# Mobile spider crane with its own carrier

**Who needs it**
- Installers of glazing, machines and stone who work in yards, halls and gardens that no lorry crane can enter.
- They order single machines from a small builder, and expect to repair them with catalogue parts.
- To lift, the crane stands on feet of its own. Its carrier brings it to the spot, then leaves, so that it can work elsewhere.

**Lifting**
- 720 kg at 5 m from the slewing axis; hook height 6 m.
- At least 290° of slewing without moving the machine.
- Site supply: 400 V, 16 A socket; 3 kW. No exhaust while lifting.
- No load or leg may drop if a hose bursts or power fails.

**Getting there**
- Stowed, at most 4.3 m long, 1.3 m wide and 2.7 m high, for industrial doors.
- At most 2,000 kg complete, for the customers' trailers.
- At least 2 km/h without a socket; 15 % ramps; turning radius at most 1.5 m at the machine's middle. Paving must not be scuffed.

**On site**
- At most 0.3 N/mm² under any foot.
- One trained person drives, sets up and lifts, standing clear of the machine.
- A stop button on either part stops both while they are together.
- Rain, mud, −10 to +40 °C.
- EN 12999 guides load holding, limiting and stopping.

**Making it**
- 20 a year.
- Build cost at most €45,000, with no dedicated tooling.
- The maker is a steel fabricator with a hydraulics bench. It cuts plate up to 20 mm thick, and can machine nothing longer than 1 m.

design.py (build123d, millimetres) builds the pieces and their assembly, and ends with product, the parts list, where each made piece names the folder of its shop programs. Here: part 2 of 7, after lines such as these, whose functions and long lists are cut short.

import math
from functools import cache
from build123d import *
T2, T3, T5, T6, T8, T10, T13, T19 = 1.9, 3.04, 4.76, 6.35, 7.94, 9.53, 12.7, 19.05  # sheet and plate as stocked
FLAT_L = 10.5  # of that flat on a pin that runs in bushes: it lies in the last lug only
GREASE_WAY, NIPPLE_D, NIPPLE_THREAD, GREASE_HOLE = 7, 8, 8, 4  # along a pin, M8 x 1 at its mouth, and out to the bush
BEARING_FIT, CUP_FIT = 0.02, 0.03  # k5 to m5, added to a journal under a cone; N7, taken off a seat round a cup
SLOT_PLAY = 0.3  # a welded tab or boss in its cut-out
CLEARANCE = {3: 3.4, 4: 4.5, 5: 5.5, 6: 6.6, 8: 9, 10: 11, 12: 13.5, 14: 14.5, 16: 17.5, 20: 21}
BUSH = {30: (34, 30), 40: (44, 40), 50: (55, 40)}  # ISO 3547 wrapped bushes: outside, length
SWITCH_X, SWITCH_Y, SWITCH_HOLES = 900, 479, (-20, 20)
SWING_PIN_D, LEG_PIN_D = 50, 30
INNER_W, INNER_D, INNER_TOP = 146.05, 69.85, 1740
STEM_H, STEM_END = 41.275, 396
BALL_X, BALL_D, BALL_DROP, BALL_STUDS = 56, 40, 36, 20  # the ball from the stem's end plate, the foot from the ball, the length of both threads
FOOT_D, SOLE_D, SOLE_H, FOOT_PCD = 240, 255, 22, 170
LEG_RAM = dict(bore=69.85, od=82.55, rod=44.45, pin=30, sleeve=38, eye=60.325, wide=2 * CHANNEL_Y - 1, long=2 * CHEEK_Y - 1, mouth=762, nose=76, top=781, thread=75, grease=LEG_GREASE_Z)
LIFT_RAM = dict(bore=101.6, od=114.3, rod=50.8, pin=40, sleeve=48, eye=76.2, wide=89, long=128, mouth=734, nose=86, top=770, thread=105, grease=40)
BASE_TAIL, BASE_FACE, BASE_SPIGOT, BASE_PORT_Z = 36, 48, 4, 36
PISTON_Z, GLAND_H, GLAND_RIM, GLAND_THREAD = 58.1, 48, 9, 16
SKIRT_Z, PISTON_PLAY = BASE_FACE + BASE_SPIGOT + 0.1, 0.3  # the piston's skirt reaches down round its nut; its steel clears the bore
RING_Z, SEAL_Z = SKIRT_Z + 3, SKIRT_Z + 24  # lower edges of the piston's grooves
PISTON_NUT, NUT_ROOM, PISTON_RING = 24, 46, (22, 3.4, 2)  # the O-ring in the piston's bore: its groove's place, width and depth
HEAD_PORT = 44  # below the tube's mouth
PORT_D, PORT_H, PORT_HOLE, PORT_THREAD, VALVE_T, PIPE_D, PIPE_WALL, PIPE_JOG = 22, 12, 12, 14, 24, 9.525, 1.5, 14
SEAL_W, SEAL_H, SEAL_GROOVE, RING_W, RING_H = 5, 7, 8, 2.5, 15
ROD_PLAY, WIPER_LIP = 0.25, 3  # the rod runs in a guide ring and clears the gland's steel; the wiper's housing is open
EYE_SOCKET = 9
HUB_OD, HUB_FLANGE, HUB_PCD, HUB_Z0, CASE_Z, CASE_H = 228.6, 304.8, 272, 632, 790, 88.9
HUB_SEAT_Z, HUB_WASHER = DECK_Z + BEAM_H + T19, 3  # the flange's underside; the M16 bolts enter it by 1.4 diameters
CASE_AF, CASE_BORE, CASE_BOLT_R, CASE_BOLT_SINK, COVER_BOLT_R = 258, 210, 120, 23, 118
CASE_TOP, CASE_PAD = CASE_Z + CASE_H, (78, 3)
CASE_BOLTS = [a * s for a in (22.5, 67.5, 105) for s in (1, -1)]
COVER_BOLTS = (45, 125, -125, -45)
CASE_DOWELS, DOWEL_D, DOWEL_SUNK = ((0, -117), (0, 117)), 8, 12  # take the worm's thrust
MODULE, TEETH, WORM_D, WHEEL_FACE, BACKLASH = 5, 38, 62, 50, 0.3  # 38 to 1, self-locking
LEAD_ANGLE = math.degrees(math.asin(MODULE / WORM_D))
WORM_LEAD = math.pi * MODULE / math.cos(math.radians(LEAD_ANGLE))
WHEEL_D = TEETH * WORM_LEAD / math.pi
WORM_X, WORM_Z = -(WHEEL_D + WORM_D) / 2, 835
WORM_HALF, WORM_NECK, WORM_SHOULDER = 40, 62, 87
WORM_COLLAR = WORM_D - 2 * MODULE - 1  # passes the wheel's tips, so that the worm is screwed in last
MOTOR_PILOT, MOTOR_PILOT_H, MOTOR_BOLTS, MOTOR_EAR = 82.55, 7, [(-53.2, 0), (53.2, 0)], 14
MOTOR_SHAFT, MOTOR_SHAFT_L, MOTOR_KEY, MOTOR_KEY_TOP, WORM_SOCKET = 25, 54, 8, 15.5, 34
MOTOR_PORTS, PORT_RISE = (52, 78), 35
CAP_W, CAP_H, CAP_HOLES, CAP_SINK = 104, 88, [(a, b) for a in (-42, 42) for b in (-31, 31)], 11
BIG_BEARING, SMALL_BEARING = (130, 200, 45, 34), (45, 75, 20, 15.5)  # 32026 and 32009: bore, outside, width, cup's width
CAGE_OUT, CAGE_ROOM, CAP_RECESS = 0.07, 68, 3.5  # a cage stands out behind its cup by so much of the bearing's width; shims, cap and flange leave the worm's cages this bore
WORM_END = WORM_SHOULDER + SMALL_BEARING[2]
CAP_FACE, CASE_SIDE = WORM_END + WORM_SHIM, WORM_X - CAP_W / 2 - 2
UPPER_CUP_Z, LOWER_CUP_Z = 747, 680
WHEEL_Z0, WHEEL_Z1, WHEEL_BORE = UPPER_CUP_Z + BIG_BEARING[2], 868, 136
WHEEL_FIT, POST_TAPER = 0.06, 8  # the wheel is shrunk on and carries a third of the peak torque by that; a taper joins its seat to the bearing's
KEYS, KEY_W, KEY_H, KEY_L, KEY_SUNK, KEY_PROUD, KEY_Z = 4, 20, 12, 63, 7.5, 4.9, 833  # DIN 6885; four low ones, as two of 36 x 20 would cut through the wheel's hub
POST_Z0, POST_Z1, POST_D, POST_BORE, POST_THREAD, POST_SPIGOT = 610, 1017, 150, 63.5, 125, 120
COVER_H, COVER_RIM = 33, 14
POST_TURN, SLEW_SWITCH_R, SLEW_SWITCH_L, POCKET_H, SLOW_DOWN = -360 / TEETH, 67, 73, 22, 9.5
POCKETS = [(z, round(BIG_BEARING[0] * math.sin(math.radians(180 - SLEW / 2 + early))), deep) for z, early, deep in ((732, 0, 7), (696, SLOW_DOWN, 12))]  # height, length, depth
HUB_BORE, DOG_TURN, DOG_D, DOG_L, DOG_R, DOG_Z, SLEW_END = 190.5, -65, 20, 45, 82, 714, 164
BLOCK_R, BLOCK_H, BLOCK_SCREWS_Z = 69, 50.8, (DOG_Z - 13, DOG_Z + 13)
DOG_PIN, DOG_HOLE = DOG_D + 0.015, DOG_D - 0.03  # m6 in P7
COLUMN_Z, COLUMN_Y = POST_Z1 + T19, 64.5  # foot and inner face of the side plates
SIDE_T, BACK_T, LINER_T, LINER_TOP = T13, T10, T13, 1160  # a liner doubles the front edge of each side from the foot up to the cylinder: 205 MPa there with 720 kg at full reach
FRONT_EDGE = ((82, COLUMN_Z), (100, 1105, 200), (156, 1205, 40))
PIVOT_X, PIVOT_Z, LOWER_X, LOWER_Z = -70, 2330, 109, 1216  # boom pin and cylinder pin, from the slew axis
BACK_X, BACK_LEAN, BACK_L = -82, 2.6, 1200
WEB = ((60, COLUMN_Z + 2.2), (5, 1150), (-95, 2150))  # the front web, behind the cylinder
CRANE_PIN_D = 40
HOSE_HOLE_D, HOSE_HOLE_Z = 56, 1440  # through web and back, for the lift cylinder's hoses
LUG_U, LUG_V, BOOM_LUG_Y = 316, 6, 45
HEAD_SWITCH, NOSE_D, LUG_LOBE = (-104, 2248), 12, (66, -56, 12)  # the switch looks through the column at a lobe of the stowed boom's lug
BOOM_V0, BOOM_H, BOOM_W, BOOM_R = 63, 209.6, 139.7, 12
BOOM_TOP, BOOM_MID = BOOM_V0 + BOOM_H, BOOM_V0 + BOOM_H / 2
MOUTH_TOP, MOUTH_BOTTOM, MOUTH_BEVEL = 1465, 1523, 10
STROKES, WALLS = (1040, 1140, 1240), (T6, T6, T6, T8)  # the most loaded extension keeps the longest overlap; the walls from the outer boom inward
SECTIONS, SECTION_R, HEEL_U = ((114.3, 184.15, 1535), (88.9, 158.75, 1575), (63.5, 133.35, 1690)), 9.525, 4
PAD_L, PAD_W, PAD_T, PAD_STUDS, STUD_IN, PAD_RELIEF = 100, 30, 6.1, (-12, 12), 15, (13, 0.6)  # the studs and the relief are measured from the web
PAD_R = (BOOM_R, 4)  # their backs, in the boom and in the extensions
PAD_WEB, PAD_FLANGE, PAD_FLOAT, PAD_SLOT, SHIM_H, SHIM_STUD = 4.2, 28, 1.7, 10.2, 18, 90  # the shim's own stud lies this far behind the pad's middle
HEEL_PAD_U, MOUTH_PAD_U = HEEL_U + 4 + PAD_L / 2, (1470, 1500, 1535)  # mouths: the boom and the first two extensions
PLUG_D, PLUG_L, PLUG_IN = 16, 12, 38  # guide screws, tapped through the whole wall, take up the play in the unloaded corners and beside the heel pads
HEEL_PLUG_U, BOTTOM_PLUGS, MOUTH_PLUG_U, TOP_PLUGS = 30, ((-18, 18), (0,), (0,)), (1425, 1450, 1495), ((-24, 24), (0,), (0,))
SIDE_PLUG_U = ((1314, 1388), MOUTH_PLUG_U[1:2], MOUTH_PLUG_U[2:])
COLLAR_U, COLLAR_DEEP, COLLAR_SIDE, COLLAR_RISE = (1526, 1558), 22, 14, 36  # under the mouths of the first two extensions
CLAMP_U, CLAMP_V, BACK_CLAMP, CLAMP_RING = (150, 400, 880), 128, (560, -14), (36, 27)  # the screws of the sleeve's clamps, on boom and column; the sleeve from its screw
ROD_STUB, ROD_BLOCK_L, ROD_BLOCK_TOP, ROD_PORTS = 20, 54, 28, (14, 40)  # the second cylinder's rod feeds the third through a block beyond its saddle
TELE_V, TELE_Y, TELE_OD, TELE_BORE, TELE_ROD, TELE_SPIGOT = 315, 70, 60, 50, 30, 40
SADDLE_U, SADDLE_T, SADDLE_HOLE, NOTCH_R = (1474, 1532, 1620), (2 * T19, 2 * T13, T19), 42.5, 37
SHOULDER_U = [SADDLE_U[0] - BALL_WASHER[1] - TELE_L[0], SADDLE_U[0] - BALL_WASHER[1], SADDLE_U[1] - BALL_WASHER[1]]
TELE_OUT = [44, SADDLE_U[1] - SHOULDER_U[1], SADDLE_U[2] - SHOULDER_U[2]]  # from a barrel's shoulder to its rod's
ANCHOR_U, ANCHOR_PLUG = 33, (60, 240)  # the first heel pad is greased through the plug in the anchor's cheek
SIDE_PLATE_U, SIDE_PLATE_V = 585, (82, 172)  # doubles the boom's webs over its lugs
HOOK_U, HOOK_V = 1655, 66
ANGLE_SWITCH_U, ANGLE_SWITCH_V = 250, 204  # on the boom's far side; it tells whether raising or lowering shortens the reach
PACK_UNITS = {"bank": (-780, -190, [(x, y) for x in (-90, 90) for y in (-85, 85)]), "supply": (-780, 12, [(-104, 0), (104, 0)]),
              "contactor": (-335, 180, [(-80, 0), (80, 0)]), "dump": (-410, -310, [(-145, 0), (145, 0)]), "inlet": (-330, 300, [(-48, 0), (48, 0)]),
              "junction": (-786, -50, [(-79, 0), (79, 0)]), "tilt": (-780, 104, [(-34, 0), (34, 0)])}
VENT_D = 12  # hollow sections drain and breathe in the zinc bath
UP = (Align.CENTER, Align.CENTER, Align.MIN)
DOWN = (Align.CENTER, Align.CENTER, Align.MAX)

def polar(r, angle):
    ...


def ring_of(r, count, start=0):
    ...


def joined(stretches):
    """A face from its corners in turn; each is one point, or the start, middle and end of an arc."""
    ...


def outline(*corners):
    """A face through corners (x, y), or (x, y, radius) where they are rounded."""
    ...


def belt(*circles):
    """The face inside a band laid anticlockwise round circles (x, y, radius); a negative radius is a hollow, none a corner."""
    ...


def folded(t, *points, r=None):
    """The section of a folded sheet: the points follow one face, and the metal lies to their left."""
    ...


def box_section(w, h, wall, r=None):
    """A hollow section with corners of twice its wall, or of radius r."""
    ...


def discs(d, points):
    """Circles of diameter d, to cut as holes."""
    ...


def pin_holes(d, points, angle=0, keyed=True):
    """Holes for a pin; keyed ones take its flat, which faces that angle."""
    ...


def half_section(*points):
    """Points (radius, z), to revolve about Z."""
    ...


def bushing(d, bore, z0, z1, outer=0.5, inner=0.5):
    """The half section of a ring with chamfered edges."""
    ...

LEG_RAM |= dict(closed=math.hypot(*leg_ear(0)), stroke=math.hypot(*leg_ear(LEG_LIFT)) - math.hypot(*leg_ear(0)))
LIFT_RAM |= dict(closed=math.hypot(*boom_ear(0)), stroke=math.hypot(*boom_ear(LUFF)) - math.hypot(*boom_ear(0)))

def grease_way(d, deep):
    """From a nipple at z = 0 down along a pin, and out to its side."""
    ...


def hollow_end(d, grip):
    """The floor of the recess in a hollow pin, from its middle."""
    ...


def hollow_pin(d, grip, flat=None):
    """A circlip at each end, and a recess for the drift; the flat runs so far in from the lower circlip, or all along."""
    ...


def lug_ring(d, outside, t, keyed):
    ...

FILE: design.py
def make_foot_stem():
    with BuildPart() as stem:
        extrude(Plane.YZ * box_section(INNER_D, STEM_H, T5), amount=STEM_END - INNER_W / 2)
        with Locations(*[(x, 0, -STEM_H / 2) for x in (18, STEM_END - INNER_W / 2 - 18)]):
            Cylinder(VENT_D / 2, T5, align=UP, mode=Mode.SUBTRACT)
    return stem.part


def make_stem_end():
    with BuildPart() as plate:
        with BuildSketch():
            RectangleRounded(INNER_D, STEM_H, 9)
            Circle(10, mode=Mode.SUBTRACT)  # M20 for the ball socket
        extrude(amount=T19)
    return plate.part


LOOP_D, LOOP_R, LOOP_LEG = 7.938, 26, 28


def make_leg_loop():
    with BuildPart() as loop:
        with BuildLine(Plane.XZ):
            Line((0, -LOOP_R), (LOOP_LEG, -LOOP_R))
            ThreePointArc((LOOP_LEG, -LOOP_R), (LOOP_LEG + LOOP_R, 0), (LOOP_LEG, LOOP_R))
            Line((LOOP_LEG, LOOP_R), (0, LOOP_R))
        with BuildSketch(Plane.YZ):
            with Locations((0, -LOOP_R)):
                Circle(LOOP_D / 2)
        sweep()
    return loop.part


def make_foot_plate():
    with BuildPart() as plate:
        with BuildSketch():
            Circle(FOOT_D / 2)
            Circle(8, mode=Mode.SUBTRACT)  # M16 for the ball stud
            add(discs(CLEARANCE[10], ring_of(FOOT_PCD / 2, 4)) + discs(28, ring_of(FOOT_PCD / 2, 4, 45)), mode=Mode.SUBTRACT)
        extrude(amount=T10)
    return plate.part


def make_sole():
    with BuildPart() as sole:
        Cylinder(SOLE_D / 2, SOLE_H, align=DOWN)
        fillet(sole.edges().filter_by(GeomType.CIRCLE), 3)
        with Locations(Rot(180, 0, 0) * Pos(0, 0, SOLE_H)):
            with PolarLocations(FOOT_PCD / 2, 4):
                CounterBoreHole(CLEARANCE[10] / 2, 12, 12)
            with PolarLocations(FOOT_PCD / 2, 4, 45):
                Hole(14)
            Hole(20)
    return sole.part


def make_ball_socket():
    with BuildPart() as socket:
        revolve(half_section((0, -BALL_X - BALL_STUDS), (10, -BALL_X - BALL_STUDS), (10, -BALL_X), (22, -BALL_X), (22, -44), (30, -42), (30, 2), (26, 6), (0, 6)), Axis.Z)
        Sphere(BALL_D / 2 + 0.05, mode=Mode.SUBTRACT)
    return socket.part


def make_ball_stud():
    with BuildPart() as stud:
        revolve(half_section((0, 0), (8, 0), (8, BALL_DROP - 9), (13, BALL_DROP - 6), (13, BALL_DROP), (8, BALL_DROP), (8, BALL_DROP + BALL_STUDS), (0, BALL_DROP + BALL_STUDS)), Axis.Z)
        Sphere(BALL_D / 2)
    return stud.part


def make_cross_pin():
    with BuildPart() as pin:
        revolve(half_section((0, -104), (8, -104), (9.95, -101), (9.95, 0), (15, 0), (15, 18), (13, 20), (0, 20)), Axis.Z)
        with Locations((0, -8, 13)):
            Torus(32, 3)
            Box(8, 64, 6)
    return pin.part


def make_dock_pin():
    with BuildPart() as pin:
        revolve(half_section((0, -56), (10, -56), (12.45, -52), (12.45, 0), (19, 0), (19, 4), (12, 6), (12, 12), (19, 14), (19, 20), (16, 22), (0, 22)), Axis.Z)
    return pin.part


# ================================================================ leg and lift cylinders
def ram_tube(ram):
    r, b, m, top = ram["od"] / 2, ram["bore"] / 2, ram["thread"] / 2, ram["mouth"]
    with BuildPart() as tube:
        revolve(half_section((b, BASE_FACE), (r, BASE_FACE), (r, top), (m, top), (m, top - GLAND_THREAD), (m + 0.2, top - GLAND_THREAD), (m + 0.2, top - GLAND_THREAD - 4),
                             (m - 0.8, top - GLAND_THREAD - 4), (b, top - GLAND_THREAD - 10)), Axis.Z)  # fine thread, its relief, and a lead-in for the seals
        with Locations(Pos(0, 0, top - HEAD_PORT) * Rot(0, -90, 0)):
            Cylinder(PORT_HOLE / 2, r, align=UP, mode=Mode.SUBTRACT)
    return tube.part


def ram_base(ram):
    r, b, top, floor = ram["od"] / 2, ram["bore"] / 2 - 0.1, BASE_FACE + BASE_SPIGOT, BASE_PORT_Z - PORT_HOLE / 2 - 0.5
    with BuildPart() as base:
        revolve(half_section((0, -BASE_TAIL), (r - 4, -BASE_TAIL), (r, 4 - BASE_TAIL), (r, BASE_FACE), (b, BASE_FACE), (b, top - 1), (b - 1, top), (NUT_ROOM / 2, top), (NUT_ROOM / 2, floor), (0, floor)), Axis.Z)
        with Locations(Rot(90, 0, 0)):
            Cylinder(ram["sleeve"] / 2, 2 * r, mode=Mode.SUBTRACT)
        with Locations(Pos(0, 0, BASE_PORT_Z) * Rot(0, -90, 0)):
            Cylinder(PORT_HOLE / 2, r, align=UP, mode=Mode.SUBTRACT)
    return base.part


def ram_sleeve(ram):
    with BuildPart() as sleeve:
        revolve(bushing(ram["sleeve"] + 0.04, ram["pin"] + 0.06, -ram["long"] / 2, ram["long"] / 2, 1), Axis.Z)
        with Locations(*[(0, 0, s * ram["grease"]) for s in (-1, 1)]):
            Cylinder(ram["pin"] / 2 + 1, GREASE_HOLE, mode=Mode.SUBTRACT)  # grease grooves, fed through the pin
    return sleeve.part


def gland_levels(ram):
    """Lower edges of the gland's grooves: O-ring, rod seal, wiper, guide ring."""
    return ram["mouth"] - 33, ram["top"] - 18, ram["top"] - 7, ram["top"] - 36


def ram_gland(ram):
    r, b, m, top, h = ram["od"] / 2, ram["bore"] / 2 - 0.04, ram["thread"] / 2, ram["mouth"], ram["rod"] / 2 + ROD_PLAY
    (o_ring, seal, wiper, ring), z0, rim, z1, groove = gland_levels(ram), top - GLAND_H, top + GLAND_RIM, ram["top"], ram["rod"] / 2 + SEAL_W
    lip, seat, nose = ram["rod"] / 2 + WIPER_LIP, ram["rod"] / 2 + RING_W, ram["nose"] / 2
    with BuildPart() as gland:
        revolve(half_section((h + 2, z0), (b - 3, z0), (b - 3, z0 + 11), (b, z0 + 12), (b, o_ring), (b - 2.3, o_ring), (b - 2.3, o_ring + 4), (b, o_ring + 4), (b, top - GLAND_THREAD),
                             (m, top - GLAND_THREAD + m - b), (m, top - 4), (m - 1.2, top - 4), (m - 1.2, top), (r, top), (r, rim - 1), (r - 1, rim), (nose, rim), (nose, z1 - 1), (nose - 1, z1), (lip, z1),
                             (lip, wiper + 5), (groove - 1, wiper + 5), (groove - 1, wiper), (h, wiper),
                             (h, seal + SEAL_GROOVE), (groove, seal + SEAL_GROOVE), (groove, seal), (h, seal),
                             (h, ring + RING_H + 0.2), (seat, ring + RING_H + 0.2), (seat, ring), (h, ring), (h, ring - 4), (h + 1, ring - 6), (h + 1, z0 + 1)), Axis.Z)
        with Locations(*[(0, s * (nose - 6), z1) for s in (-1, 1)]):
            Cylinder(3, 6, align=DOWN, mode=Mode.SUBTRACT)  # for a pin spanner
    return gland.part


def piston_top(ram):
    """The piston meets the gland at the end of the stroke, and the base at its start."""
    return round(ram["mouth"] - GLAND_H - ram["stroke"] - 0.1, 1)


def ram_piston(ram):
    b, z, skirt = ram["bore"] / 2, PISTON_Z, NUT_ROOM / 2 + 3
    r, top, h = b - PISTON_PLAY, piston_top(ram), PISTON_NUT / 2 + 0.05
    ring, wide, groove = z + PISTON_RING[0], PISTON_RING[1], PISTON_NUT / 2 + PISTON_RING[2]
    with BuildPart() as piston:
        revolve(half_section((h + 0.5, z), (skirt, z), (skirt, SKIRT_Z), (r - 1, SKIRT_Z), (r, SKIRT_Z + 1), (r, RING_Z), (b - RING_W, RING_Z), (b - RING_W, RING_Z + RING_H + 0.2), (r, RING_Z + RING_H + 0.2),
                             (r, SEAL_Z), (b - SEAL_W, SEAL_Z), (b - SEAL_W, SEAL_Z + SEAL_GROOVE), (r, SEAL_Z + SEAL_GROOVE), (r, top - 1), (r - 1, top), (h + 1, top), (h, top - 1),
                             (h, ring + wide), (groove, ring + wide), (groove, ring), (h, ring), (h, z + 0.5)), Axis.Z)
    return piston.part


def ram_rod(ram):
    r, m, shoulder, end, top = ram["rod"] / 2, PISTON_NUT / 2, piston_top(ram), PISTON_Z - 24, ram["closed"] - ram["eye"] / 2 + EYE_SOCKET
    with BuildPart() as rod:
        revolve(half_section((0, end), (m - 2, end), (m, end + 2), (m, shoulder), (r - 1.5, shoulder), (r, shoulder + 4), (r, top), (0, top)), Axis.Z)  # M24 for the piston's nut
    return rod.part


def ram_eye(ram):
    with BuildPart() as eye:
        revolve(bushing(ram["eye"], BUSH[ram["pin"]][0], -ram["wide"] / 2, ram["wide"] / 2, 1), Axis.Z)
        with Locations(Pos(0, EYE_SOCKET - ram["eye"] / 2, 0) * Rot(90, 0, 0)):
            Cylinder(ram["rod"] / 2 + 0.2, 2 * EYE_SOCKET, align=UP, mode=Mode.SUBTRACT)  # seats the rod for welding
    return eye.part


def pipe_run(ram):
    """Start, end, and the lengths of the pipe from the lock valve to the head: straight, jog, straight; the jog's angle and radius."""
    z0, z1, angle, radius = BASE_PORT_Z + 90, ram["mouth"] - HEAD_PORT - 14, 15, 30
    jog = (PIPE_JOG - 2 * radius * (1 - polar(1, angle)[0])) / polar(1, angle)[1]
    return z0, z1, 70, jog, z1 - z0 - 70 - polar(jog, angle)[0] - 2 * polar(radius, angle)[1], angle, radius


def ram_pipe(ram):
    z0, z1, first, _, _, angle, radius = pipe_run(ram)
    knee = z0 + first + radius * math.tan(math.radians(angle / 2))
    with BuildPart() as pipe:
        with BuildLine():
            FilletPolyline((0, -PIPE_JOG, z0), (0, -PIPE_JOG, knee), (0, 0, knee + PIPE_JOG / math.tan(math.radians(angle))), (0, 0, z1), radius=radius)
        with BuildSketch(Plane.XY.offset(z0)):
            with Locations((0, -PIPE_JOG)):
                Circle(PIPE_D / 2)
                Circle(PIPE_D / 2 - PIPE_WALL, mode=Mode.SUBTRACT)
        sweep()
    return pipe.part


def make_leg_tube():
    return ram_tube(LEG_RAM)


def make_leg_base():
    return ram_base(LEG_RAM)


def make_leg_sleeve():
    return ram_sleeve(LEG_RAM)


def make_leg_gland():
    return ram_gland(LEG_RAM)


def make_leg_piston():
    return ram_piston(LEG_RAM)


def make_leg_rod():
    return ram_rod(LEG_RAM)


def make_leg_eye():
    return ram_eye(LEG_RAM)


def make_leg_pipe():
    return ram_pipe(LEG_RAM)


def make_lift_tube():
    return ram_tube(LIFT_RAM)


def make_lift_base():
    return ram_base(LIFT_RAM)


def make_lift_sleeve():
    return ram_sleeve(LIFT_RAM)


def make_lift_gland():
    return ram_gland(LIFT_RAM)


def make_lift_piston():
    return ram_piston(LIFT_RAM)


def make_lift_rod():
    return ram_rod(LIFT_RAM)


def make_lift_eye():
    return ram_eye(LIFT_RAM)


def make_lift_pipe():
    return ram_pipe(LIFT_RAM)


def make_port_boss():
    r = PORT_HOLE / 2 - 0.1
    with BuildPart() as boss:
        revolve(half_section((3, -4), (r - 0.5, -4), (r, -3.5), (r, 0), (PORT_D / 2, 0), (PORT_D / 2, PORT_H + 5.5), (PORT_D / 2 - 0.5, PORT_H + 6),
                             (PORT_THREAD / 2, PORT_H + 6), (PORT_THREAD / 2, 6), (6.25, 6), (6.25, 2), (3, 2)), Axis.Z)  # M14 x 1.5, ISO 9974 port
    return boss.part


PORT_FACE, HOSE_TAILS = PORT_H + 6, (-3, -17)


def make_lock_valve():
    """Lies on the port along z, with the banjo bolt through it; the pipe and two hoses leave upward, along y."""
    with BuildPart() as valve:
        with Locations((0, 42, 0)):
            Box(48, 116, VALVE_T, align=UP)
        chamfer(valve.edges().filter_by(Axis.Y), 2)
        Hole(CLEARANCE[14] / 2)
        with Locations(Pos(PIPE_JOG, 100, VALVE_T / 2) * Rot(-90, 0, 0)):
            Cylinder(9, 12, align=UP)
            with Locations((0, 0, -10)):
                Cylinder(PIPE_D / 2, 30, align=UP, mode=Mode.SUBTRACT)
        with Locations(*[Pos(x, 100, VALVE_T / 2) * Rot(-90, 0, 0) for x in HOSE_TAILS]):
            Cylinder(6.5, 26, align=UP)
    return valve.part


def make_banjo():
    with BuildPart() as banjo:
        Cylinder(12, VALVE_T, align=UP)
        with Locations(Pos(0, 0, VALVE_T / 2) * Rot(90, 0, 0)):
            Cylinder(9, 28, align=UP)
            with Locations((0, 0, 14)):
                Cylinder(PIPE_D / 2, 20, align=UP, mode=Mode.SUBTRACT)
        Hole(CLEARANCE[14] / 2)
    return banjo.part


def make_banjo_bolt():
    with BuildPart() as bolt:
        with BuildSketch():
            RegularPolygon(9.5, 6, major_radius=False)
        extrude(amount=6)
        Cylinder(PORT_THREAD / 2, VALVE_T + 10, align=DOWN)
        Cylinder(3, VALVE_T + 10, align=DOWN, mode=Mode.SUBTRACT)
    return bolt.part


def u_cup(bore, od, high):
    r, w = bore / 2, (od - bore) / 2
    with BuildPart() as seal:
        revolve(half_section((r + w / 2, 0.45 * high), (r + 0.3 * w, 0), (r, 0), (r, 0.3 * high), (r + 0.07 * w, high), (r + 0.93 * w, high), (r + w, 0.3 * high), (r + w, 0), (r + 0.7 * w, 0)), Axis.Z)
    return seal.part


def plain_ring(bore, od, high):
    with BuildPart() as ring:
        Cylinder(od / 2, high, align=UP)
        Hole(bore / 2)
    return ring.part


def guide_ring(bore, od, high):
    with BuildPart() as ring:
        add(plain_ring(bore, od, high))
        Box(od, 3, 3 * high, align=(Align.MIN, Align.CENTER, Align.CENTER), mode=Mode.SUBTRACT)
    return ring.part


def piston_ring(ram):
    return guide_ring(ram["bore"] - 2 * RING_W, ram["bore"] - 0.05, RING_H)


def rod_ring(ram):
    return guide_ring(ram["rod"] + 0.05, ram["rod"] + 2 * RING_W, RING_H)


def rod_wiper(ram):
    """Its foot snaps into the gland, and its lip stands out in front."""
    r = ram["rod"] / 2
    with BuildPart() as wiper:
        revolve(half_section((r + 0.8, 0), (r + SEAL_W - 0.7, 0), (r + SEAL_W - 0.7, 5), (r + WIPER_LIP - 0.3, 5), (r + WIPER_LIP - 0.3, 7), (r + 0.8, 10), (r - 0.3, 10), (r - 0.3, 8.5), (r + 0.8, 5)), Axis.Z)
    return wiper.part


def o_ring(bore, cord):
    with BuildPart() as ring:
        Torus((bore + cord) / 2, cord / 2)
    return ring.part


# ================================================================ slew
def make_slew_hub():
    seat, r = (BIG_BEARING[1] - CUP_FIT) / 2, HUB_OD / 2
    with BuildPart() as hub:
        revolve(half_section((seat + 1, HUB_Z0), (r - 1, HUB_Z0), (r, HUB_Z0 + 1), (r, HUB_SEAT_Z), (HUB_FLANGE / 2, HUB_SEAT_Z), (HUB_FLANGE / 2, CASE_Z - 1), (HUB_FLANGE / 2 - 1, CASE_Z),
                             (CASE_BORE / 2 - 0.1, CASE_Z), (CASE_BORE / 2 - 0.1, CASE_Z + 3), (CASE_BORE / 2 - 1.1, CASE_Z + 4), (seat + 1, CASE_Z + 4), (seat, CASE_Z + 3),
                             (seat, UPPER_CUP_Z), (HUB_BORE / 2, UPPER_CUP_Z), (HUB_BORE / 2, LOWER_CUP_Z), (seat, LOWER_CUP_Z), (seat, HUB_Z0 + 1)), Axis.Z)
        with BuildSketch(Plane.XY.offset(HUB_SEAT_Z)):
            add(discs(16, ring_of(HUB_PCD / 2, 8)) + discs(10, [polar(CASE_BOLT_R, a) for a in CASE_BOLTS]))  # M16 and M10
        extrude(amount=CASE_Z - HUB_SEAT_Z, mode=Mode.SUBTRACT)
        with Locations(*[(x, y, CASE_Z) for x, y in CASE_DOWELS]):
            Cylinder(DOWEL_D / 2, DOWEL_SUNK + 4, align=DOWN, mode=Mode.SUBTRACT)
        with Locations(*[Rot(0, 0, POST_TURN) * Pos(0, 0, z) * Rot(0, -90, 0) for z, _, _ in POCKETS]):
            Cylinder(NOSE_D / 2, r, align=UP, mode=Mode.SUBTRACT)  # M12 x 1 for the slew switches
        with Locations(*block_screws()):
            Cylinder(CLEARANCE[12] / 2, r / 2, align=DOWN, mode=Mode.SUBTRACT)
    return hub.part


def block_screws():
    """On the hub's outside; z points out."""
    return [Rot(0, 0, DOG_TURN) * Pos(HUB_OD / 2, 0, z) * Rot(0, 90, 0) for z in BLOCK_SCREWS_Z]


def slew_stop_outline():
    """x runs out from the slew axis; each flank lies along the pin at the end of the range."""
    c, s = polar(1, 180 - SLEW_END)
    off, r = DOG_PIN / 2 + 0.02, HUB_BORE / 2
    tip, root = [[Vector(along * c + off * s, side * (along * s - off * c)) for side in (-1, 1)] for along in ((BLOCK_R - off * s) / c, math.sqrt(r * r - off * off))]
    return joined([[tip[1]], [tip[0]], [root[0], Vector(r, 0), root[1]]])


def make_slew_stop():
    with BuildPart() as block:
        extrude(slew_stop_outline(), amount=BLOCK_H / 2, both=True)
        with Locations(*[Pos(HUB_BORE / 2, 0, z - DOG_Z) * Rot(0, 90, 0) for z in BLOCK_SCREWS_Z]):
            Hole(6)  # M12
    return block.part


def case_outline(padded=False):
    """Its lower half has a raised pad on the face opposite the worm."""
    a, b, (wide, proud) = CASE_AF / 2, CASE_AF / 2 * math.tan(math.pi / 8), CASE_PAD
    half = [(a + proud, wide / 2 - 4, 2), (a, wide / 2, 10)] * padded + [(a, b, 20), (b, a, 20), (-40, a, 8), (-50, CAP_FACE, 11), (CASE_SIDE, CAP_FACE, 4)]
    return outline(*half, *[(x, -y, r) for x, y, r in half[::-1]])


def cover_bolts():
    return [polar(COVER_BOLT_R, a) for a in COVER_BOLTS]


def make_worm_case():
    z = WORM_Z - CASE_Z
    with BuildPart() as case:
        extrude(case_outline(), amount=CASE_H)
        extrude(case_outline(True), amount=CASE_H / 2 - 1)
        with Locations((0, 0, CASE_H)):
            Hole(CASE_BORE / 2)
            with Locations(*[polar(CASE_BOLT_R, a) for a in CASE_BOLTS]):
                CounterBoreHole(CLEARANCE[10] / 2, 9, CASE_BOLT_SINK)
            with Locations(*cover_bolts()):
                Hole(3, 14)  # M6
            with Locations(*CASE_DOWELS):
                Hole(DOWEL_D / 2 + 0.05)
        with Locations(Pos(WORM_X, 0, z) * Rot(90, 0, 0)):
            Hole((SMALL_BEARING[1] - CUP_FIT) / 2)  # passes the worm and seats both of its cups
        for s in (-1, 1):
            with Locations(Pos(WORM_X, s * CAP_FACE, z) * Rot(-90 * s, 0, 0)):
                with Locations(*CAP_HOLES):
                    Hole(5, 20)  # M10
        with Locations(Pos(CASE_SIDE, 0, z) * Rot(0, -90, 0)):
            Hole(NIPPLE_D / 2, WORM_X - CASE_SIDE)  # M8 x 1: grease goes straight on to the worm
    return case.part


def make_worm_cap():
    with BuildPart() as cap:
        with BuildSketch():
            RectangleRounded(CAP_W, CAP_H, 10)
            add(discs(CLEARANCE[10], CAP_HOLES) + discs(NIPPLE_D, [(0, 0)]), mode=Mode.SUBTRACT)  # M8 x 1 for the grease nipple
        extrude(amount=T13)
        Cylinder(CAGE_ROOM / 2, CAP_RECESS, align=UP, mode=Mode.SUBTRACT)
    return cap.part


def make_motor_flange():
    """Backs the worm's bearing, so that the motor comes off without freeing the slew."""
    with BuildPart() as flange:
        with BuildSketch():
            RectangleRounded(130, CAP_H, 10)
            add(discs(CAGE_ROOM, [(0, 0)]) + discs(12, MOTOR_BOLTS), mode=Mode.SUBTRACT)  # M12
        extrude(amount=T19)
        with Locations((0, 0, T19)):
            Hole(MOTOR_PILOT / 2 + 0.02, MOTOR_PILOT_H)
            with Locations(*CAP_HOLES):
                CounterBoreHole(CLEARANCE[10] / 2, 9, CAP_SINK)
    return flange.part


WORM_TIP, WORM_ROOT = WORM_D / 2 + MODULE, WORM_D / 2 - 1.25 * MODULE
WORM_GAP = WORM_LEAD / 2 + 0.1  # the groove's width at the pitch line


@cache
def make_worm():
    j, neck, slope = (SMALL_BEARING[0] + BEARING_FIT) / 2, WORM_ROOT - 0.5, math.tan(math.radians(20))
    half = [(WORM_TIP, WORM_HALF), (neck, WORM_HALF), (neck, WORM_NECK), (WORM_COLLAR / 2, WORM_NECK), (WORM_COLLAR / 2, WORM_SHOULDER), (j, WORM_SHOULDER), (j, WORM_END - 3), (j - 1, WORM_END - 2), (0, WORM_END - 2)]
    with BuildPart() as turn:
        with BuildSketch(Plane.XZ):
            Polygon(*[(r, s * (WORM_GAP / 2 + (r - WORM_D / 2) * slope)) for r, s in ((WORM_ROOT, -1), (WORM_TIP + 1, -1), (WORM_TIP + 1, 1), (WORM_ROOT, 1))], align=None)
        sweep(path=Edge.make_helix(WORM_LEAD, WORM_LEAD, WORM_D / 2), is_frenet=True)
    with BuildPart() as worm:
        revolve(half_section(*[(r, -z) for r, z in half[::-1]], *half), Axis.Z)
        for k in range(-3, 3):
            add(Pos(0, 0, k * WORM_LEAD) * turn.part, mode=Mode.SUBTRACT)
        with Locations((0, 0, WORM_END - 2)):
            Hole(MOTOR_SHAFT / 2, WORM_SOCKET + 4)
            Hole(MOTOR_SHAFT / 2 - 0.25, WORM_SOCKET + 6)  # room for the reamer's lead and the broach's chips
            Box(MOTOR_KEY_TOP + 0.3, MOTOR_KEY + 0.02, WORM_SOCKET, align=(Align.MIN, Align.CENTER, Align.MAX), mode=Mode.SUBTRACT)
    return worm.part


def tooth_gap():
    """One gap of the wheel in its middle plane, half a pitch from +x."""
    pressure = math.atan(math.tan(math.radians(20)) / math.cos(math.radians(LEAD_ANGLE)))
    base, root, tip = WHEEL_D / 2 * math.cos(pressure), WHEEL_D / 2 - 1.25 * MODULE, WHEEL_D / 2 + MODULE + 0.5
    involute = lambda a: math.tan(a) - a
    half = lambda r: math.pi / (2 * TEETH) + BACKLASH / WHEEL_D - involute(pressure) + involute(math.acos(min(base / r, 1)))
    blend = 0.4 * MODULE  # the hob's rounded tip
    flanks = [[(r, half(r)) for r in (a, (a + b) / 2, b)] for a, b in ((root + blend, WHEEL_D / 2 - MODULE / 2), (WHEEL_D / 2 - MODULE / 2, tip))]
    foot = [(root + up * blend, half(root + blend) - back * blend / root) for up, back in ((0, 0.6), (0.5, 0.15), (1, 0))]
    left, right = [[[Vector(*polar(r, 180 / TEETH + s * math.degrees(a))) for r, a in arc] for arc in (foot, *flanks)] for s in (-1, 1)]
    return joined([*left, *[arc[::-1] for arc in right[::-1]]])


@cache
def make_worm_wheel():
    # The hob is fed in radially and leaves a throat round the worm; the teeth are drawn without it
    b, hub, tip, z0, z1 = WHEEL_BORE / 2, 87, WHEEL_D / 2 + MODULE, WHEEL_Z0 - WORM_Z, WHEEL_Z1 - WORM_Z
    face = WHEEL_FACE / 2
    twist = math.degrees((WHEEL_FACE + 2) * math.tan(math.radians(LEAD_ANGLE)) / (WHEEL_D / 2))
    gap = Solid.extrude_linear_with_rotation(Pos(0, 0, -face - 1) * Rot(0, 0, -twist / 2) * tooth_gap(), (0, 0, 0), (0, 0, WHEEL_FACE + 2), twist)
    with BuildPart() as wheel:
        revolve(half_section((b + 1, z0), (hub - 9, z0), (hub - 9, z0 + 6), (hub, z0 + 6), (hub, -face), (tip, -face), (tip, face), (hub, face), (hub, z1 - 1), (hub - 1, z1), (b + 2, z1), (b, z1 - 2), (b, z0 + 1)), Axis.Z)
        for angle in (0, 90):
            Box(WHEEL_BORE + 2 * KEY_PROUD, KEY_W, 200, rotation=(0, 0, angle), mode=Mode.SUBTRACT)
        with PolarLocations(0, TEETH):
            add(gap, mode=Mode.SUBTRACT)
    return wheel.part


def make_post():
    """Of tempered 42CrMo4: 720 kg at full reach bends it with 198 MPa at the upper bearing."""
    b, seat, m, wheel, r = POST_BORE / 2, (BIG_BEARING[0] + BEARING_FIT) / 2, POST_THREAD / 2, (WHEEL_BORE + WHEEL_FIT) / 2, POST_D / 2
    nut = LOWER_CUP_Z - BIG_BEARING[2]
    with BuildPart() as post:
        revolve(half_section((b, POST_Z0), (m - 1.5, POST_Z0), (m, POST_Z0 + 1.5), (m, nut + 1), (m - 1.5, nut + 1), (m - 1.5, nut + 5), (seat - 1, nut + 5), (seat, nut + 6),
                             (seat, WHEEL_Z0 + 1), (wheel, WHEEL_Z0 + POST_TAPER), (wheel, WHEEL_Z1 - 1.5), (wheel + 1.5, WHEEL_Z1), (r - 1, WHEEL_Z1), (r, WHEEL_Z1 + 3), (r, POST_Z1),
                             (POST_SPIGOT / 2, POST_Z1), (POST_SPIGOT / 2, POST_Z1 + 9), (POST_SPIGOT / 2 - 1, POST_Z1 + 10), (b, POST_Z1 + 10)), Axis.Z)
        for side in [Plane.YZ.rotated((0, 0, 360 * k / KEYS)) for k in range(KEYS)]:
            with BuildSketch(side.offset(WHEEL_BORE / 2 - KEY_SUNK)):
                with Locations((0, KEY_Z)):
                    SlotOverall(KEY_L, KEY_W, rotation=90)
            extrude(amount=KEY_H, mode=Mode.SUBTRACT)
        for z, length, deep in POCKETS:
            with BuildSketch(Plane.YZ.offset(BIG_BEARING[0] / 2 - deep)):
                with Locations((0, z)):
                    SlotOverall(length, POCKET_H)
            extrude(amount=2 * deep, mode=Mode.SUBTRACT)
        with Locations(Rot(0, 0, DOG_TURN + 180 - POST_TURN) * Pos(0, 0, DOG_Z) * Rot(0, 90, 0)):
            Cylinder(DOG_HOLE / 2, r, align=UP, mode=Mode.SUBTRACT)
    return post.part


def barrel_switch(length):
    """Its face is at z = 0."""
    with BuildPart() as switch:
        Cylinder(NOSE_D / 2, length - 8, align=UP)
        Cylinder(5, length, align=UP)
    return switch.part


def make_slew_key():
    with BuildPart() as key:
        with BuildSketch():
            SlotOverall(KEY_L, KEY_W)
        extrude(amount=KEY_H)
    return key.part


def make_slew_cover():
    b, r, pilot = POST_D / 2 + 1.2, CASE_AF / 2, CASE_BORE / 2 - 0.1
    with BuildPart() as cover:
        revolve(half_section((b, -4), (pilot - 1, -4), (pilot, -3), (pilot, 0), (r, 0), (r, COVER_RIM - 1), (r - 1, COVER_RIM), (111, COVER_RIM), (111, COVER_H - 4), (107, COVER_H),
                             (91, COVER_H), (90, COVER_H - 1), (90, COVER_H - 15), (b, COVER_H - 15)), Axis.Z)  # seats a shaft seal 150 x 180 x 15
        with Locations(*cover_bolts()):
            Hole(CLEARANCE[6] / 2)
    return cover.part


def make_slew_seal():
    with BuildPart() as seal:
        revolve(half_section((90, 0), (90, 15), (POST_D / 2 + 1, 15), (POST_D / 2 - 0.4, 6), (POST_D / 2 - 0.4, 4), (79, 4), (79, 12), (87, 12), (87, 0)), Axis.Z)
    return seal.part


def bearing_cup(size):
    """Its back lies on z = 0."""
    bore, od, _, wide = size
    r = od / 2 - (od - bore) * 0.19
    with BuildPart() as cup:
        revolve(half_section((r, 0), (od / 2 - 1, 0), (od / 2, 1), (od / 2, wide), (r + 0.27 * wide, wide)), Axis.Z)
    return cup.part


def bearing_cone(size):
    """With its rollers and cage as one ring; its back lies at the bearing's width, and the cage stands out beyond its small face."""
    bore, od, high, wide = size
    r, rib, cage = od / 2 - (od - bore) * 0.19 - 0.03, bore / 2 + (od - bore) * 0.19, CAGE_OUT * high
    with BuildPart() as cone:
        revolve(half_section((bore / 2 + 0.5, 0), (r - 3 * cage, 0), (r - 3 * cage, -cage), (r - cage, -cage), (r, 0), (r + 0.27 * wide, wide), (r + 0.27 * wide - 1, wide + (high - wide) / 2),
                             (rib, wide + (high - wide) / 2), (rib, high), (bore / 2 + 1, high), (bore / 2, high - 1), (bore / 2, 0.5)), Axis.Z)
    return cone.part


def slotted_nut(d, od, high):
    """DIN 981."""
    with BuildPart() as nut:
        revolve(half_section((d / 2, 0), (od / 2 - 3, 0), (od / 2, 2), (od / 2, high), (d / 2, high)), Axis.Z)
        with PolarLocations(od / 2, 4, 45):
            Box(od / 12, od / 11, 3 * high, mode=Mode.SUBTRACT)
    return nut.part


def make_slew_motor():
    with BuildPart() as motor:
        with BuildSketch():
            add(belt((*MOTOR_BOLTS[1], 12), (0, 0, 46), (*MOTOR_BOLTS[0], 12), (0, -0.01, 46)))
        extrude(amount=MOTOR_EAR)
        pilot, r = MOTOR_PILOT / 2 - 0.02, 45.5
        revolve(half_section((0, 1 - MOTOR_PILOT_H), (pilot, 1 - MOTOR_PILOT_H), (pilot, MOTOR_EAR), (38, MOTOR_EAR), (38, 30), (r, 36), (r, 92), (r - 3, 92), (r - 3, 97), (r, 97), (r, 126), (r - 3, 126),
                             (r - 3, 130), (r, 130), (r, 141), (r - 4, 145), (0, 145)), Axis.Z)
        with Locations(*[(x, y, MOTOR_EAR) for x, y in MOTOR_BOLTS]):
            Cylinder(10, 140, align=UP, mode=Mode.SUBTRACT)
            Hole(CLEARANCE[12] / 2)
        with Locations(*[(x, y, 145) for x, y in ring_of(30, 7)]):
            Cylinder(6, 6, align=UP)
        with Locations(*[Rot(0, 0, -PORT_RISE) * Pos(0, 0, z) * Rot(0, -90, 0) for z in MOTOR_PORTS]):
            Cylinder(10, 52, align=UP)  # ports, behind the cross-port relief valves
        revolve(half_section((0, -MOTOR_PILOT_H), (12.55, -MOTOR_PILOT_H), (12.55, 40), (20.1, 40), (20.1, 60), (0, 60)), Axis.Z, mode=Mode.SUBTRACT)
    return motor.part


def make_slew_motor_shaft():
    """With its key."""
    r = MOTOR_SHAFT / 2 - 0.01
    with BuildPart() as shaft:
        revolve(half_section((0, -MOTOR_SHAFT_L), (r - 1, -MOTOR_SHAFT_L), (r, 1 - MOTOR_SHAFT_L), (r, 40.1), (20, 40.1), (20, 59.9), (0, 59.9)), Axis.Z)
        with BuildSketch(Plane.YZ):
            with Locations((0, 19 - MOTOR_SHAFT_L)):
                SlotOverall(32, MOTOR_KEY, rotation=90)
        extrude(amount=MOTOR_KEY_TOP)
    return shaft.part


# ================================================================ column
def make_column_foot():
    with BuildPart() as foot:
        with BuildSketch():
            RectangleRounded(186, 176, 10)
            Circle((POST_SPIGOT + SLOT_PLAY) / 2, mode=Mode.SUBTRACT)
        extrude(amount=T19)
    return foot.part


def make_gusset():
    with BuildPart() as gusset:
        extrude(outline((0, 0), (42, 0), (42, 10), (8, 70), (0, 70)), amount=T10)
    return gusset.part


def make_column_side():
    with BuildPart() as side:
        with BuildSketch():
            add(outline((-86, COLUMN_Z), *FRONT_EDGE, (150, 1262, 60), (52, 1525, 900), (2, 1790, 1200), (-22, 2030, 1500), (-28, 2372, 42),
                        (-100, 2372, 42), (-143, 2290, 40)))
            add(pin_holes(CRANE_PIN_D, [(PIVOT_X, PIVOT_Z), (LOWER_X, LOWER_Z)], keyed=False) + discs(NOSE_D + 1, [HEAD_SWITCH]), mode=Mode.SUBTRACT)
        extrude(amount=SIDE_T)
    return side.part


def x_at(z, low, high):
    """Where the line through two points (x, z) reaches a height."""
    return low[0] + (high[0] - low[0]) * (z - low[1]) / (high[1] - low[1])


def make_column_liner():
    """It stands on the foot, before the web."""
    front, shoulder = x_at(LINER_TOP, *FRONT_EDGE[1:]), LINER_TOP - 50
    with BuildPart() as liner:
        extrude(outline((x_at(COLUMN_Z, *WEB[:2]), COLUMN_Z), *FRONT_EDGE[:2], (front, LINER_TOP), (front - 50, LINER_TOP, 20), (x_at(shoulder, *WEB[:2]), shoulder)), amount=LINER_T)
    return liner.part


LAMP_AT, LAMP_HOLES, LAMP_OUT = (1000, 36), (-12, 12), 62

def make_column_back():
    with BuildPart() as back:
        with BuildSketch():
            Rectangle(BACK_L, 2 * COLUMN_Y, align=(Align.MIN, Align.CENTER))
            add(discs(6, [(LAMP_AT[0] - 14, LAMP_AT[1] + y) for y in LAMP_HOLES] + [BACK_CLAMP]), mode=Mode.SUBTRACT)  # M6 for the lamp and the sleeve's clamp
            add(discs(HOSE_HOLE_D, [(HOSE_HOLE_Z - COLUMN_Z, 0)]), mode=Mode.SUBTRACT)
        extrude(amount=BACK_T)
    return back.part


def make_column_web():
    with BuildPart() as web:
        extrude(Plane.XZ * folded(T5, *WEB), amount=COLUMN_Y, both=True)
        with Locations(Plane(((WEB[0][0] + WEB[1][0]) / 2, 0, (WEB[0][1] + WEB[1][1]) / 2), z_dir=(WEB[1][1] - WEB[0][1], 0, WEB[0][0] - WEB[1][0]))):
            Cylinder(11, 30, mode=Mode.SUBTRACT)
        (x1, z1), (x2, z2) = WEB[1:]
        with Locations(Plane((x_at(HOSE_HOLE_Z, *WEB[1:]), 0, HOSE_HOLE_Z), z_dir=(z2 - z1, 0, x1 - x2))):
            Cylinder(HOSE_HOLE_D / 2, 30, mode=Mode.SUBTRACT)
    return web.part


def make_pin_ring():
    return lug_ring(CRANE_PIN_D, 68, T8, False)


def make_pin_key_ring():
    return lug_ring(CRANE_PIN_D, 68, T8, True)


def make_sleeve_clamp():
    """Its screw is at the origin, and the sleeve passes along x."""
    y, z = CLAMP_RING
    with BuildPart() as clamp:
        with Locations((0, y / 2 - 5, 0)):
            Box(20, y + 10, 2, align=UP)
        with Locations(Pos(0, y, z) * Rot(0, 90, 0)):
            Cylinder(z - 1, 20)
            Hole(z - 3)
        with Locations((0, 0, 2)):
            Hole(CLEARANCE[6] / 2, 2)
    return clamp.part


COLUMN_GRIP, LUG_GRIP, HOOK_GRIP = 2 * (COLUMN_Y + SIDE_T + T8), 2 * (BOOM_LUG_Y + T13 + T8), SECTIONS[2][0] + 2 * T10


def make_column_pin():
    floor = hollow_end(CRANE_PIN_D, COLUMN_GRIP)
    with BuildPart() as pin:
        add(hollow_pin(CRANE_PIN_D, COLUMN_GRIP, FLAT_L))
        with Locations((0, 0, floor)):
            add(grease_way(CRANE_PIN_D, floor - LIFT_RAM["grease"]), mode=Mode.SUBTRACT)
    return pin.part


def make_lug_pin():
    return hollow_pin(CRANE_PIN_D, LUG_GRIP, FLAT_L)


def make_hook_pin():
    return hollow_pin(LEG_PIN_D, HOOK_GRIP)


def make_switch_plate():
    with BuildPart() as plate:
        with BuildSketch():
            add(outline((-18, -34, 6), (58, -46, 14), (58, 38, 14), (-18, 34, 6)))
            add(discs(6, [(0, y) for y in SWITCH_HOLES]) + discs(NOSE_D + 1, [(0, 0)]), mode=Mode.SUBTRACT)  # M6
            with Locations((40, -20), (40, 14)):
                SlotOverall(22, 9, rotation=90, mode=Mode.SUBTRACT)
        extrude(amount=T8)
    return plate.part


# ================================================================ boom, with x along it from its pin
def section_size(stage):
    """Stage 0 is the outer boom."""
    return (BOOM_W, BOOM_H) if stage == 0 else SECTIONS[stage - 1][:2]


def wall_holes(stage, heel):
    """The tapped holes for the studs of pads and shims and for the guide screws of a section, on its outside with z pointing out."""
    w, h = section_size(stage)
    top, bottom = lambda u, y: Pos(u, y, h / 2), lambda u, y: Pos(u, y, -h / 2) * Rot(180, 0, 0)
    sides = lambda u, z: [Pos(u, s * w / 2, z) * Rot(-s * 90, 0, 0) for s in (-1, 1)]
    across = [s * (w / 2 - STUD_IN - (PAD_FLOAT if heel else WALLS[stage] + PAD_T)) for s in (-1, 1)]
    if heel:
        return ([top(HEEL_PAD_U + x, y) for y in across for x in PAD_STUDS],
                [*[bottom(HEEL_PLUG_U, y) for y in BOTTOM_PLUGS[stage - 1]], *sides(HEEL_PLUG_U, PLUG_IN - h / 2), *sides(HEEL_PLUG_U, h / 2 - PLUG_IN)])
    u, shims = MOUTH_PLUG_U[stage], sides(MOUTH_PAD_U[stage] - SHIM_STUD, WALLS[stage] + PAD_W - SHIM_H / 2 - h / 2)
    return [*[bottom(MOUTH_PAD_U[stage] + x, y) for y in across for x in PAD_STUDS], *shims], [*[top(u, y) for y in TOP_PLUGS[stage]], *[at for x in SIDE_PLUG_U[stage] for at in sides(x, h / 2 - PLUG_IN)]]


def shim_places(stage):
    """Inside the webs of a mouth, at the shims' studs."""
    return [at * Pos(0, 0, -WALLS[stage] - T2) for at in wall_holes(stage, False)[0][-2:]]


def grease_holes(stage):
    """In a section's roof, over the next one's heel pads when that is run out."""
    return [Pos(HEEL_PAD_U + STROKES[stage], s * (SECTIONS[stage][0] / 2 - STUD_IN), section_size(stage)[1] / 2) for s in (-1, 1)]


def pad_places(stage, heel):
    """A pad sits on its own section's heel, or in its mouth; its origin is the corner of its hollow side."""
    (w, h), inset = section_size(stage), 0 if heel else WALLS[stage] + PAD_T
    at = Pos(HEEL_PAD_U, 0, 0) if heel else Pos(MOUTH_PAD_U[stage], 0, 0) * Rot(180, 0, 0)
    return [at * Rot(0, 0, turn) * Pos(0, w / 2 - inset, h / 2 - inset) for turn in (0, 180)]


def clamp_places():
    """On the boom's near side, from its centre line."""
    return [Pos(u, -BOOM_W / 2, CLAMP_V - BOOM_MID) * Rot(90, 0, 0) * Rot(0, 0, 180) for u in CLAMP_U]


def boom_half():
    w, h = BOOM_W / 2, BOOM_H / 2
    studs, plugs = wall_holes(0, False)
    with BuildPart() as half:
        extrude(Plane.YZ * folded(WALLS[0], (0, h), (-w, h), (-w, -h), (0, -h), r=BOOM_R), amount=MOUTH_BOTTOM)
        extrude(Plane.XZ * outline((MOUTH_TOP, h + 1), (MOUTH_TOP, 57, 30), (MOUTH_BOTTOM, -58), (MOUTH_BOTTOM + 1, -58), (MOUTH_BOTTOM + 1, h + 1)), amount=w, mode=Mode.SUBTRACT)
        for d, places in ((10, studs), (PLUG_D, plugs), (NIPPLE_D, grease_holes(0))):
            with Locations(*places):
                Cylinder(d / 2, WALLS[0], align=DOWN, mode=Mode.SUBTRACT)  # M10, M16 x 1.5 and M8 x 1
    return half.part


def make_near_boom_half():
    with BuildPart() as half:
        add(boom_half())
        with Locations(*clamp_places()):
            Cylinder(3, WALLS[0], align=DOWN, mode=Mode.SUBTRACT)  # M6
        with Locations(Pos(ANCHOR_PLUG[0], -BOOM_W / 2, ANCHOR_PLUG[1] - BOOM_MID) * Rot(90, 0, 0)):
            Cylinder(GREASE_WAY / 2, WALLS[0], align=DOWN, mode=Mode.SUBTRACT)
    return half.part


def make_far_boom_half():
    with BuildPart() as half:
        add(mirror(boom_half(), Plane.XZ, mode=Mode.PRIVATE))
        with Locations(*[Pos(ANGLE_SWITCH_U + u, BOOM_W / 2, ANGLE_SWITCH_V - BOOM_MID + v) * Rot(-90, 0, 0) for u, v in PACK_UNITS["tilt"][2]]):
            Cylinder(3, WALLS[0], align=DOWN, mode=Mode.SUBTRACT)  # M6
    return half.part


def make_boom_side_plate():
    low, high = SIDE_PLATE_V
    with BuildPart() as plate:
        with BuildSketch():
            add(outline((2, low, 3), (SIDE_PLATE_U - 85, low, 6), (SIDE_PLATE_U, high, 3), (30, high, 6)))
            add(discs(CLEARANCE[6], [(u, CLAMP_V) for u in CLAMP_U if u < SIDE_PLATE_U]), mode=Mode.SUBTRACT)
        extrude(amount=T3)
    return plate.part


def make_boom_heel():
    with BuildPart() as heel:
        with BuildSketch():
            RectangleRounded(BOOM_W - 4, BOOM_H - 4, BOOM_R + 3)
            Circle(10, mode=Mode.SUBTRACT)  # breather
        extrude(amount=T5)
    return heel.part


PIVOT_TUBE_D = 63.5


def make_boom_lug():
    with BuildPart() as lug:
        with BuildSketch():
            add(belt((0, 0, 44), LUG_LOBE, (LUG_U, LUG_V, 42), (440, BOOM_V0), (2, BOOM_V0)))
            Circle((PIVOT_TUBE_D + SLOT_PLAY) / 2, mode=Mode.SUBTRACT)
            add(pin_holes(CRANE_PIN_D, [(LUG_U, LUG_V)], keyed=False), mode=Mode.SUBTRACT)
        extrude(amount=T13)
    return lug.part


def make_pivot_tube():
    with BuildPart() as tube:
        revolve(bushing(PIVOT_TUBE_D, BUSH[CRANE_PIN_D][0], 0.5 - COLUMN_Y, COLUMN_Y - 0.5), Axis.Z)
    return tube.part


DOUBLER_T, DOUBLER_U, DOUBLER_V, KEY_HOLE = T8, (1400, 1521), 146, 14


def make_mouth_doubler():
    """Wraps the boom's mouth under the pads."""
    y, (u0, u1), r = BOOM_W / 2 + SLOT_PLAY, DOUBLER_U, BOOM_R + WALLS[0]
    with BuildPart() as plate:
        extrude(Plane.YZ.offset(u0) * folded(DOUBLER_T, (y, DOUBLER_V), (y, BOOM_V0), (-y, BOOM_V0), (-y, DOUBLER_V), r=r), amount=u1 - u0)
        for corner in (outline((u0, 104), (u0 + 30, DOUBLER_V), (u0, DOUBLER_V)), outline((u1, 110), (u1, DOUBLER_V), (u1 - 20, DOUBLER_V))):
            extrude(Plane.XZ * corner, amount=BOOM_W, both=True, mode=Mode.SUBTRACT)
        with Locations(*[Pos(0, 0, BOOM_MID) * at for at in wall_holes(0, False)[0][:-2]]):
            Cylinder(KEY_HOLE / 2, DOUBLER_T, align=UP, mode=Mode.SUBTRACT)  # the pads' studs pass
    return plate.part


def mouth_collar(stage):
    w, h = section_size(stage)
    x, floor = w / 2 + 0.2, BOOM_MID - h / 2
    half = [(x + COLLAR_SIDE, floor - COLLAR_DEEP, 16), (x + COLLAR_SIDE, floor + COLLAR_RISE, 8), (x, floor + COLLAR_RISE), (x, floor, SECTION_R)]
    with BuildPart() as collar:
        extrude(outline(*half, *[(-p[0], *p[1:]) for p in half[::-1]]), amount=T19)
    return collar.part


def make_first_collar():
    return mouth_collar(1)


def make_second_collar():
    return mouth_collar(2)


def make_anchor():
    with BuildPart() as anchor:
        with BuildSketch():
            add(belt((-TELE_Y, TELE_V, 30), (-BOOM_W / 2 - T13, BOOM_TOP), (24, BOOM_TOP), (14, TELE_V + 10, 10)))
            add(discs(CLEARANCE[16], [(-TELE_Y, TELE_V)]), mode=Mode.SUBTRACT)
        extrude(amount=T19)
    return anchor.part


def make_anchor_cheek():
    """It lies on the boom's web, and backs the anchor under the rod."""
    back, low, top = ANCHOR_U + T19, ANCHOR_PLUG[1] - 16, TELE_V - 22
    with BuildPart() as cheek:
        with BuildSketch():
            add(outline((2, low, 6), (96, low, 10), (124, 250, 6), (back + 14, top, 4), (back, top), (back, BOOM_TOP), (2, BOOM_TOP, 6)))
            add(discs(12, [ANCHOR_PLUG]), mode=Mode.SUBTRACT)  # M12
        extrude(amount=T13)
    return cheek.part


ROD_SPACER_L = SHOULDER_U[0] - TELE_OUT[0] - ANCHOR_U - T19


def make_rod_spacer():
    with BuildPart() as spacer:
        revolve(bushing(34.925, 17.462, 0, ROD_SPACER_L, 1), Axis.Z)
    return spacer.part


def extension(stage):
    w, h, end = SECTIONS[stage - 1]
    holes = [*zip((10, PLUG_D), wall_holes(stage, True))]
    with BuildPart() as tube:
        extrude(Plane.YZ.offset(HEEL_U) * box_section(w, h, WALLS[stage], SECTION_R), amount=end - HEEL_U + (h if stage < 3 else 0))
        if stage < 3:
            split(bisect_by=Plane((end, 0, 0), z_dir=(polar(1, MOUTH_BEVEL)[0], 0, polar(1, MOUTH_BEVEL)[1])), keep=Keep.BOTTOM)
            holes += [*zip((10, PLUG_D), wall_holes(stage, False)), (6, grease_holes(stage))]
        for d, places in holes:
            with Locations(*places):
                Cylinder(d / 2, WALLS[stage], align=DOWN, mode=Mode.SUBTRACT)  # M10, M16 x 1.5, and plain for the grease gun
    return tube.part


def make_first_extension():
    return extension(1)


def make_second_extension():
    return extension(2)


def make_third_extension():
    return extension(3)


def saddle_seat(stage):
    """What a saddle leaves out to sit over its section."""
    w, h = SECTIONS[stage - 1][:2]
    x, top = w / 2 + 0.2, BOOM_MID + h / 2
    return outline((-x, BOOM_MID), (x, BOOM_MID), (x, top, SECTION_R), (-x, top, SECTION_R))


def make_first_saddle():
    x, top = TELE_Y + 34, TELE_V + 34
    half = [(90, 212, 6), (x, 250, 20), (x, top, 26), (NOTCH_R, top, 6), (NOTCH_R, TELE_V - NOTCH_R, NOTCH_R - 0.5)]
    with BuildPart() as saddle:
        with BuildSketch():
            add(outline(*half, *[(-p[0], *p[1:]) for p in half[::-1]]))
            add([saddle_seat(1), *discs(SADDLE_HOLE, [(-TELE_Y, TELE_V), (TELE_Y, TELE_V)])], mode=Mode.SUBTRACT)
        extrude(amount=SADDLE_T[0] / 2)
    return saddle.part


def make_second_saddle():
    with BuildPart() as saddle:
        with BuildSketch():
            add(outline((-63, 196, 6), (70, 196, 6), (TELE_Y + 30, 290, 20), (TELE_Y + 30, TELE_V + 40, 26), (-42, TELE_V + 40, 26), (-63, 260, 20)))
            add([saddle_seat(2), *discs(SADDLE_HOLE, [(0, TELE_V)]), *discs(CLEARANCE[ROD_STUB], [(TELE_Y, TELE_V)])], mode=Mode.SUBTRACT)
        extrude(amount=SADDLE_T[1] / 2)
    return saddle.part


def make_third_saddle():
    (w, h, _), top = SECTIONS[2], TELE_V + 26
    with BuildPart() as saddle:
        with BuildSketch():
            add(outline((-w / 2, BOOM_MID + h / 2), (w / 2, BOOM_MID + h / 2), (w / 2, top), (-w / 2, top)))
            add(discs(CLEARANCE[16], [(0, TELE_V)]), mode=Mode.SUBTRACT)
        extrude(amount=SADDLE_T[2])
    return saddle.part


def make_head_plate():
    with BuildPart() as plate:
        with BuildSketch():
            add(belt((HOOK_U, HOOK_V, 34), (1680, 160, 12), (1670, 238, 10), (SADDLE_U[2] + 10, TELE_V + 10, 26), (1594, 232, 10), (1594, 102, -10), (1598, 58, 21)))
            add(pin_holes(LEG_PIN_D, [(HOOK_U, HOOK_V)], -90) + discs(21, [(1598, 58)]) + discs(16, [(1668, 170)]), mode=Mode.SUBTRACT)
        extrude(amount=T10)
    return plate.part


def corner_pad(back):
    """Along x; one leg lies on the flange, towards -y, the other on the web, towards -z."""
    tip, foot, (land, relief) = PAD_WEB - PAD_FLANGE, PAD_T - PAD_W, PAD_RELIEF
    with BuildPart() as pad:
        extrude(Plane.YZ * outline((tip, PAD_T), (PAD_WEB, PAD_T, back), (PAD_WEB, foot), (0, foot), (0, 0, SECTION_R), (-land, 0), (-land, relief), (tip, relief)), amount=PAD_L / 2, both=True)
        with BuildSketch(Plane.XY.offset(PAD_T)):
            with Locations(*[(x, -STUD_IN) for x in PAD_STUDS]):
                SlotCenterToCenter(2 * PAD_FLOAT, PAD_SLOT, rotation=90)
        extrude(amount=-PAD_W, mode=Mode.SUBTRACT)
    return pad.part


def make_boom_pad():
    return corner_pad(PAD_R[0])


def make_slide_pad():
    return corner_pad(PAD_R[1])
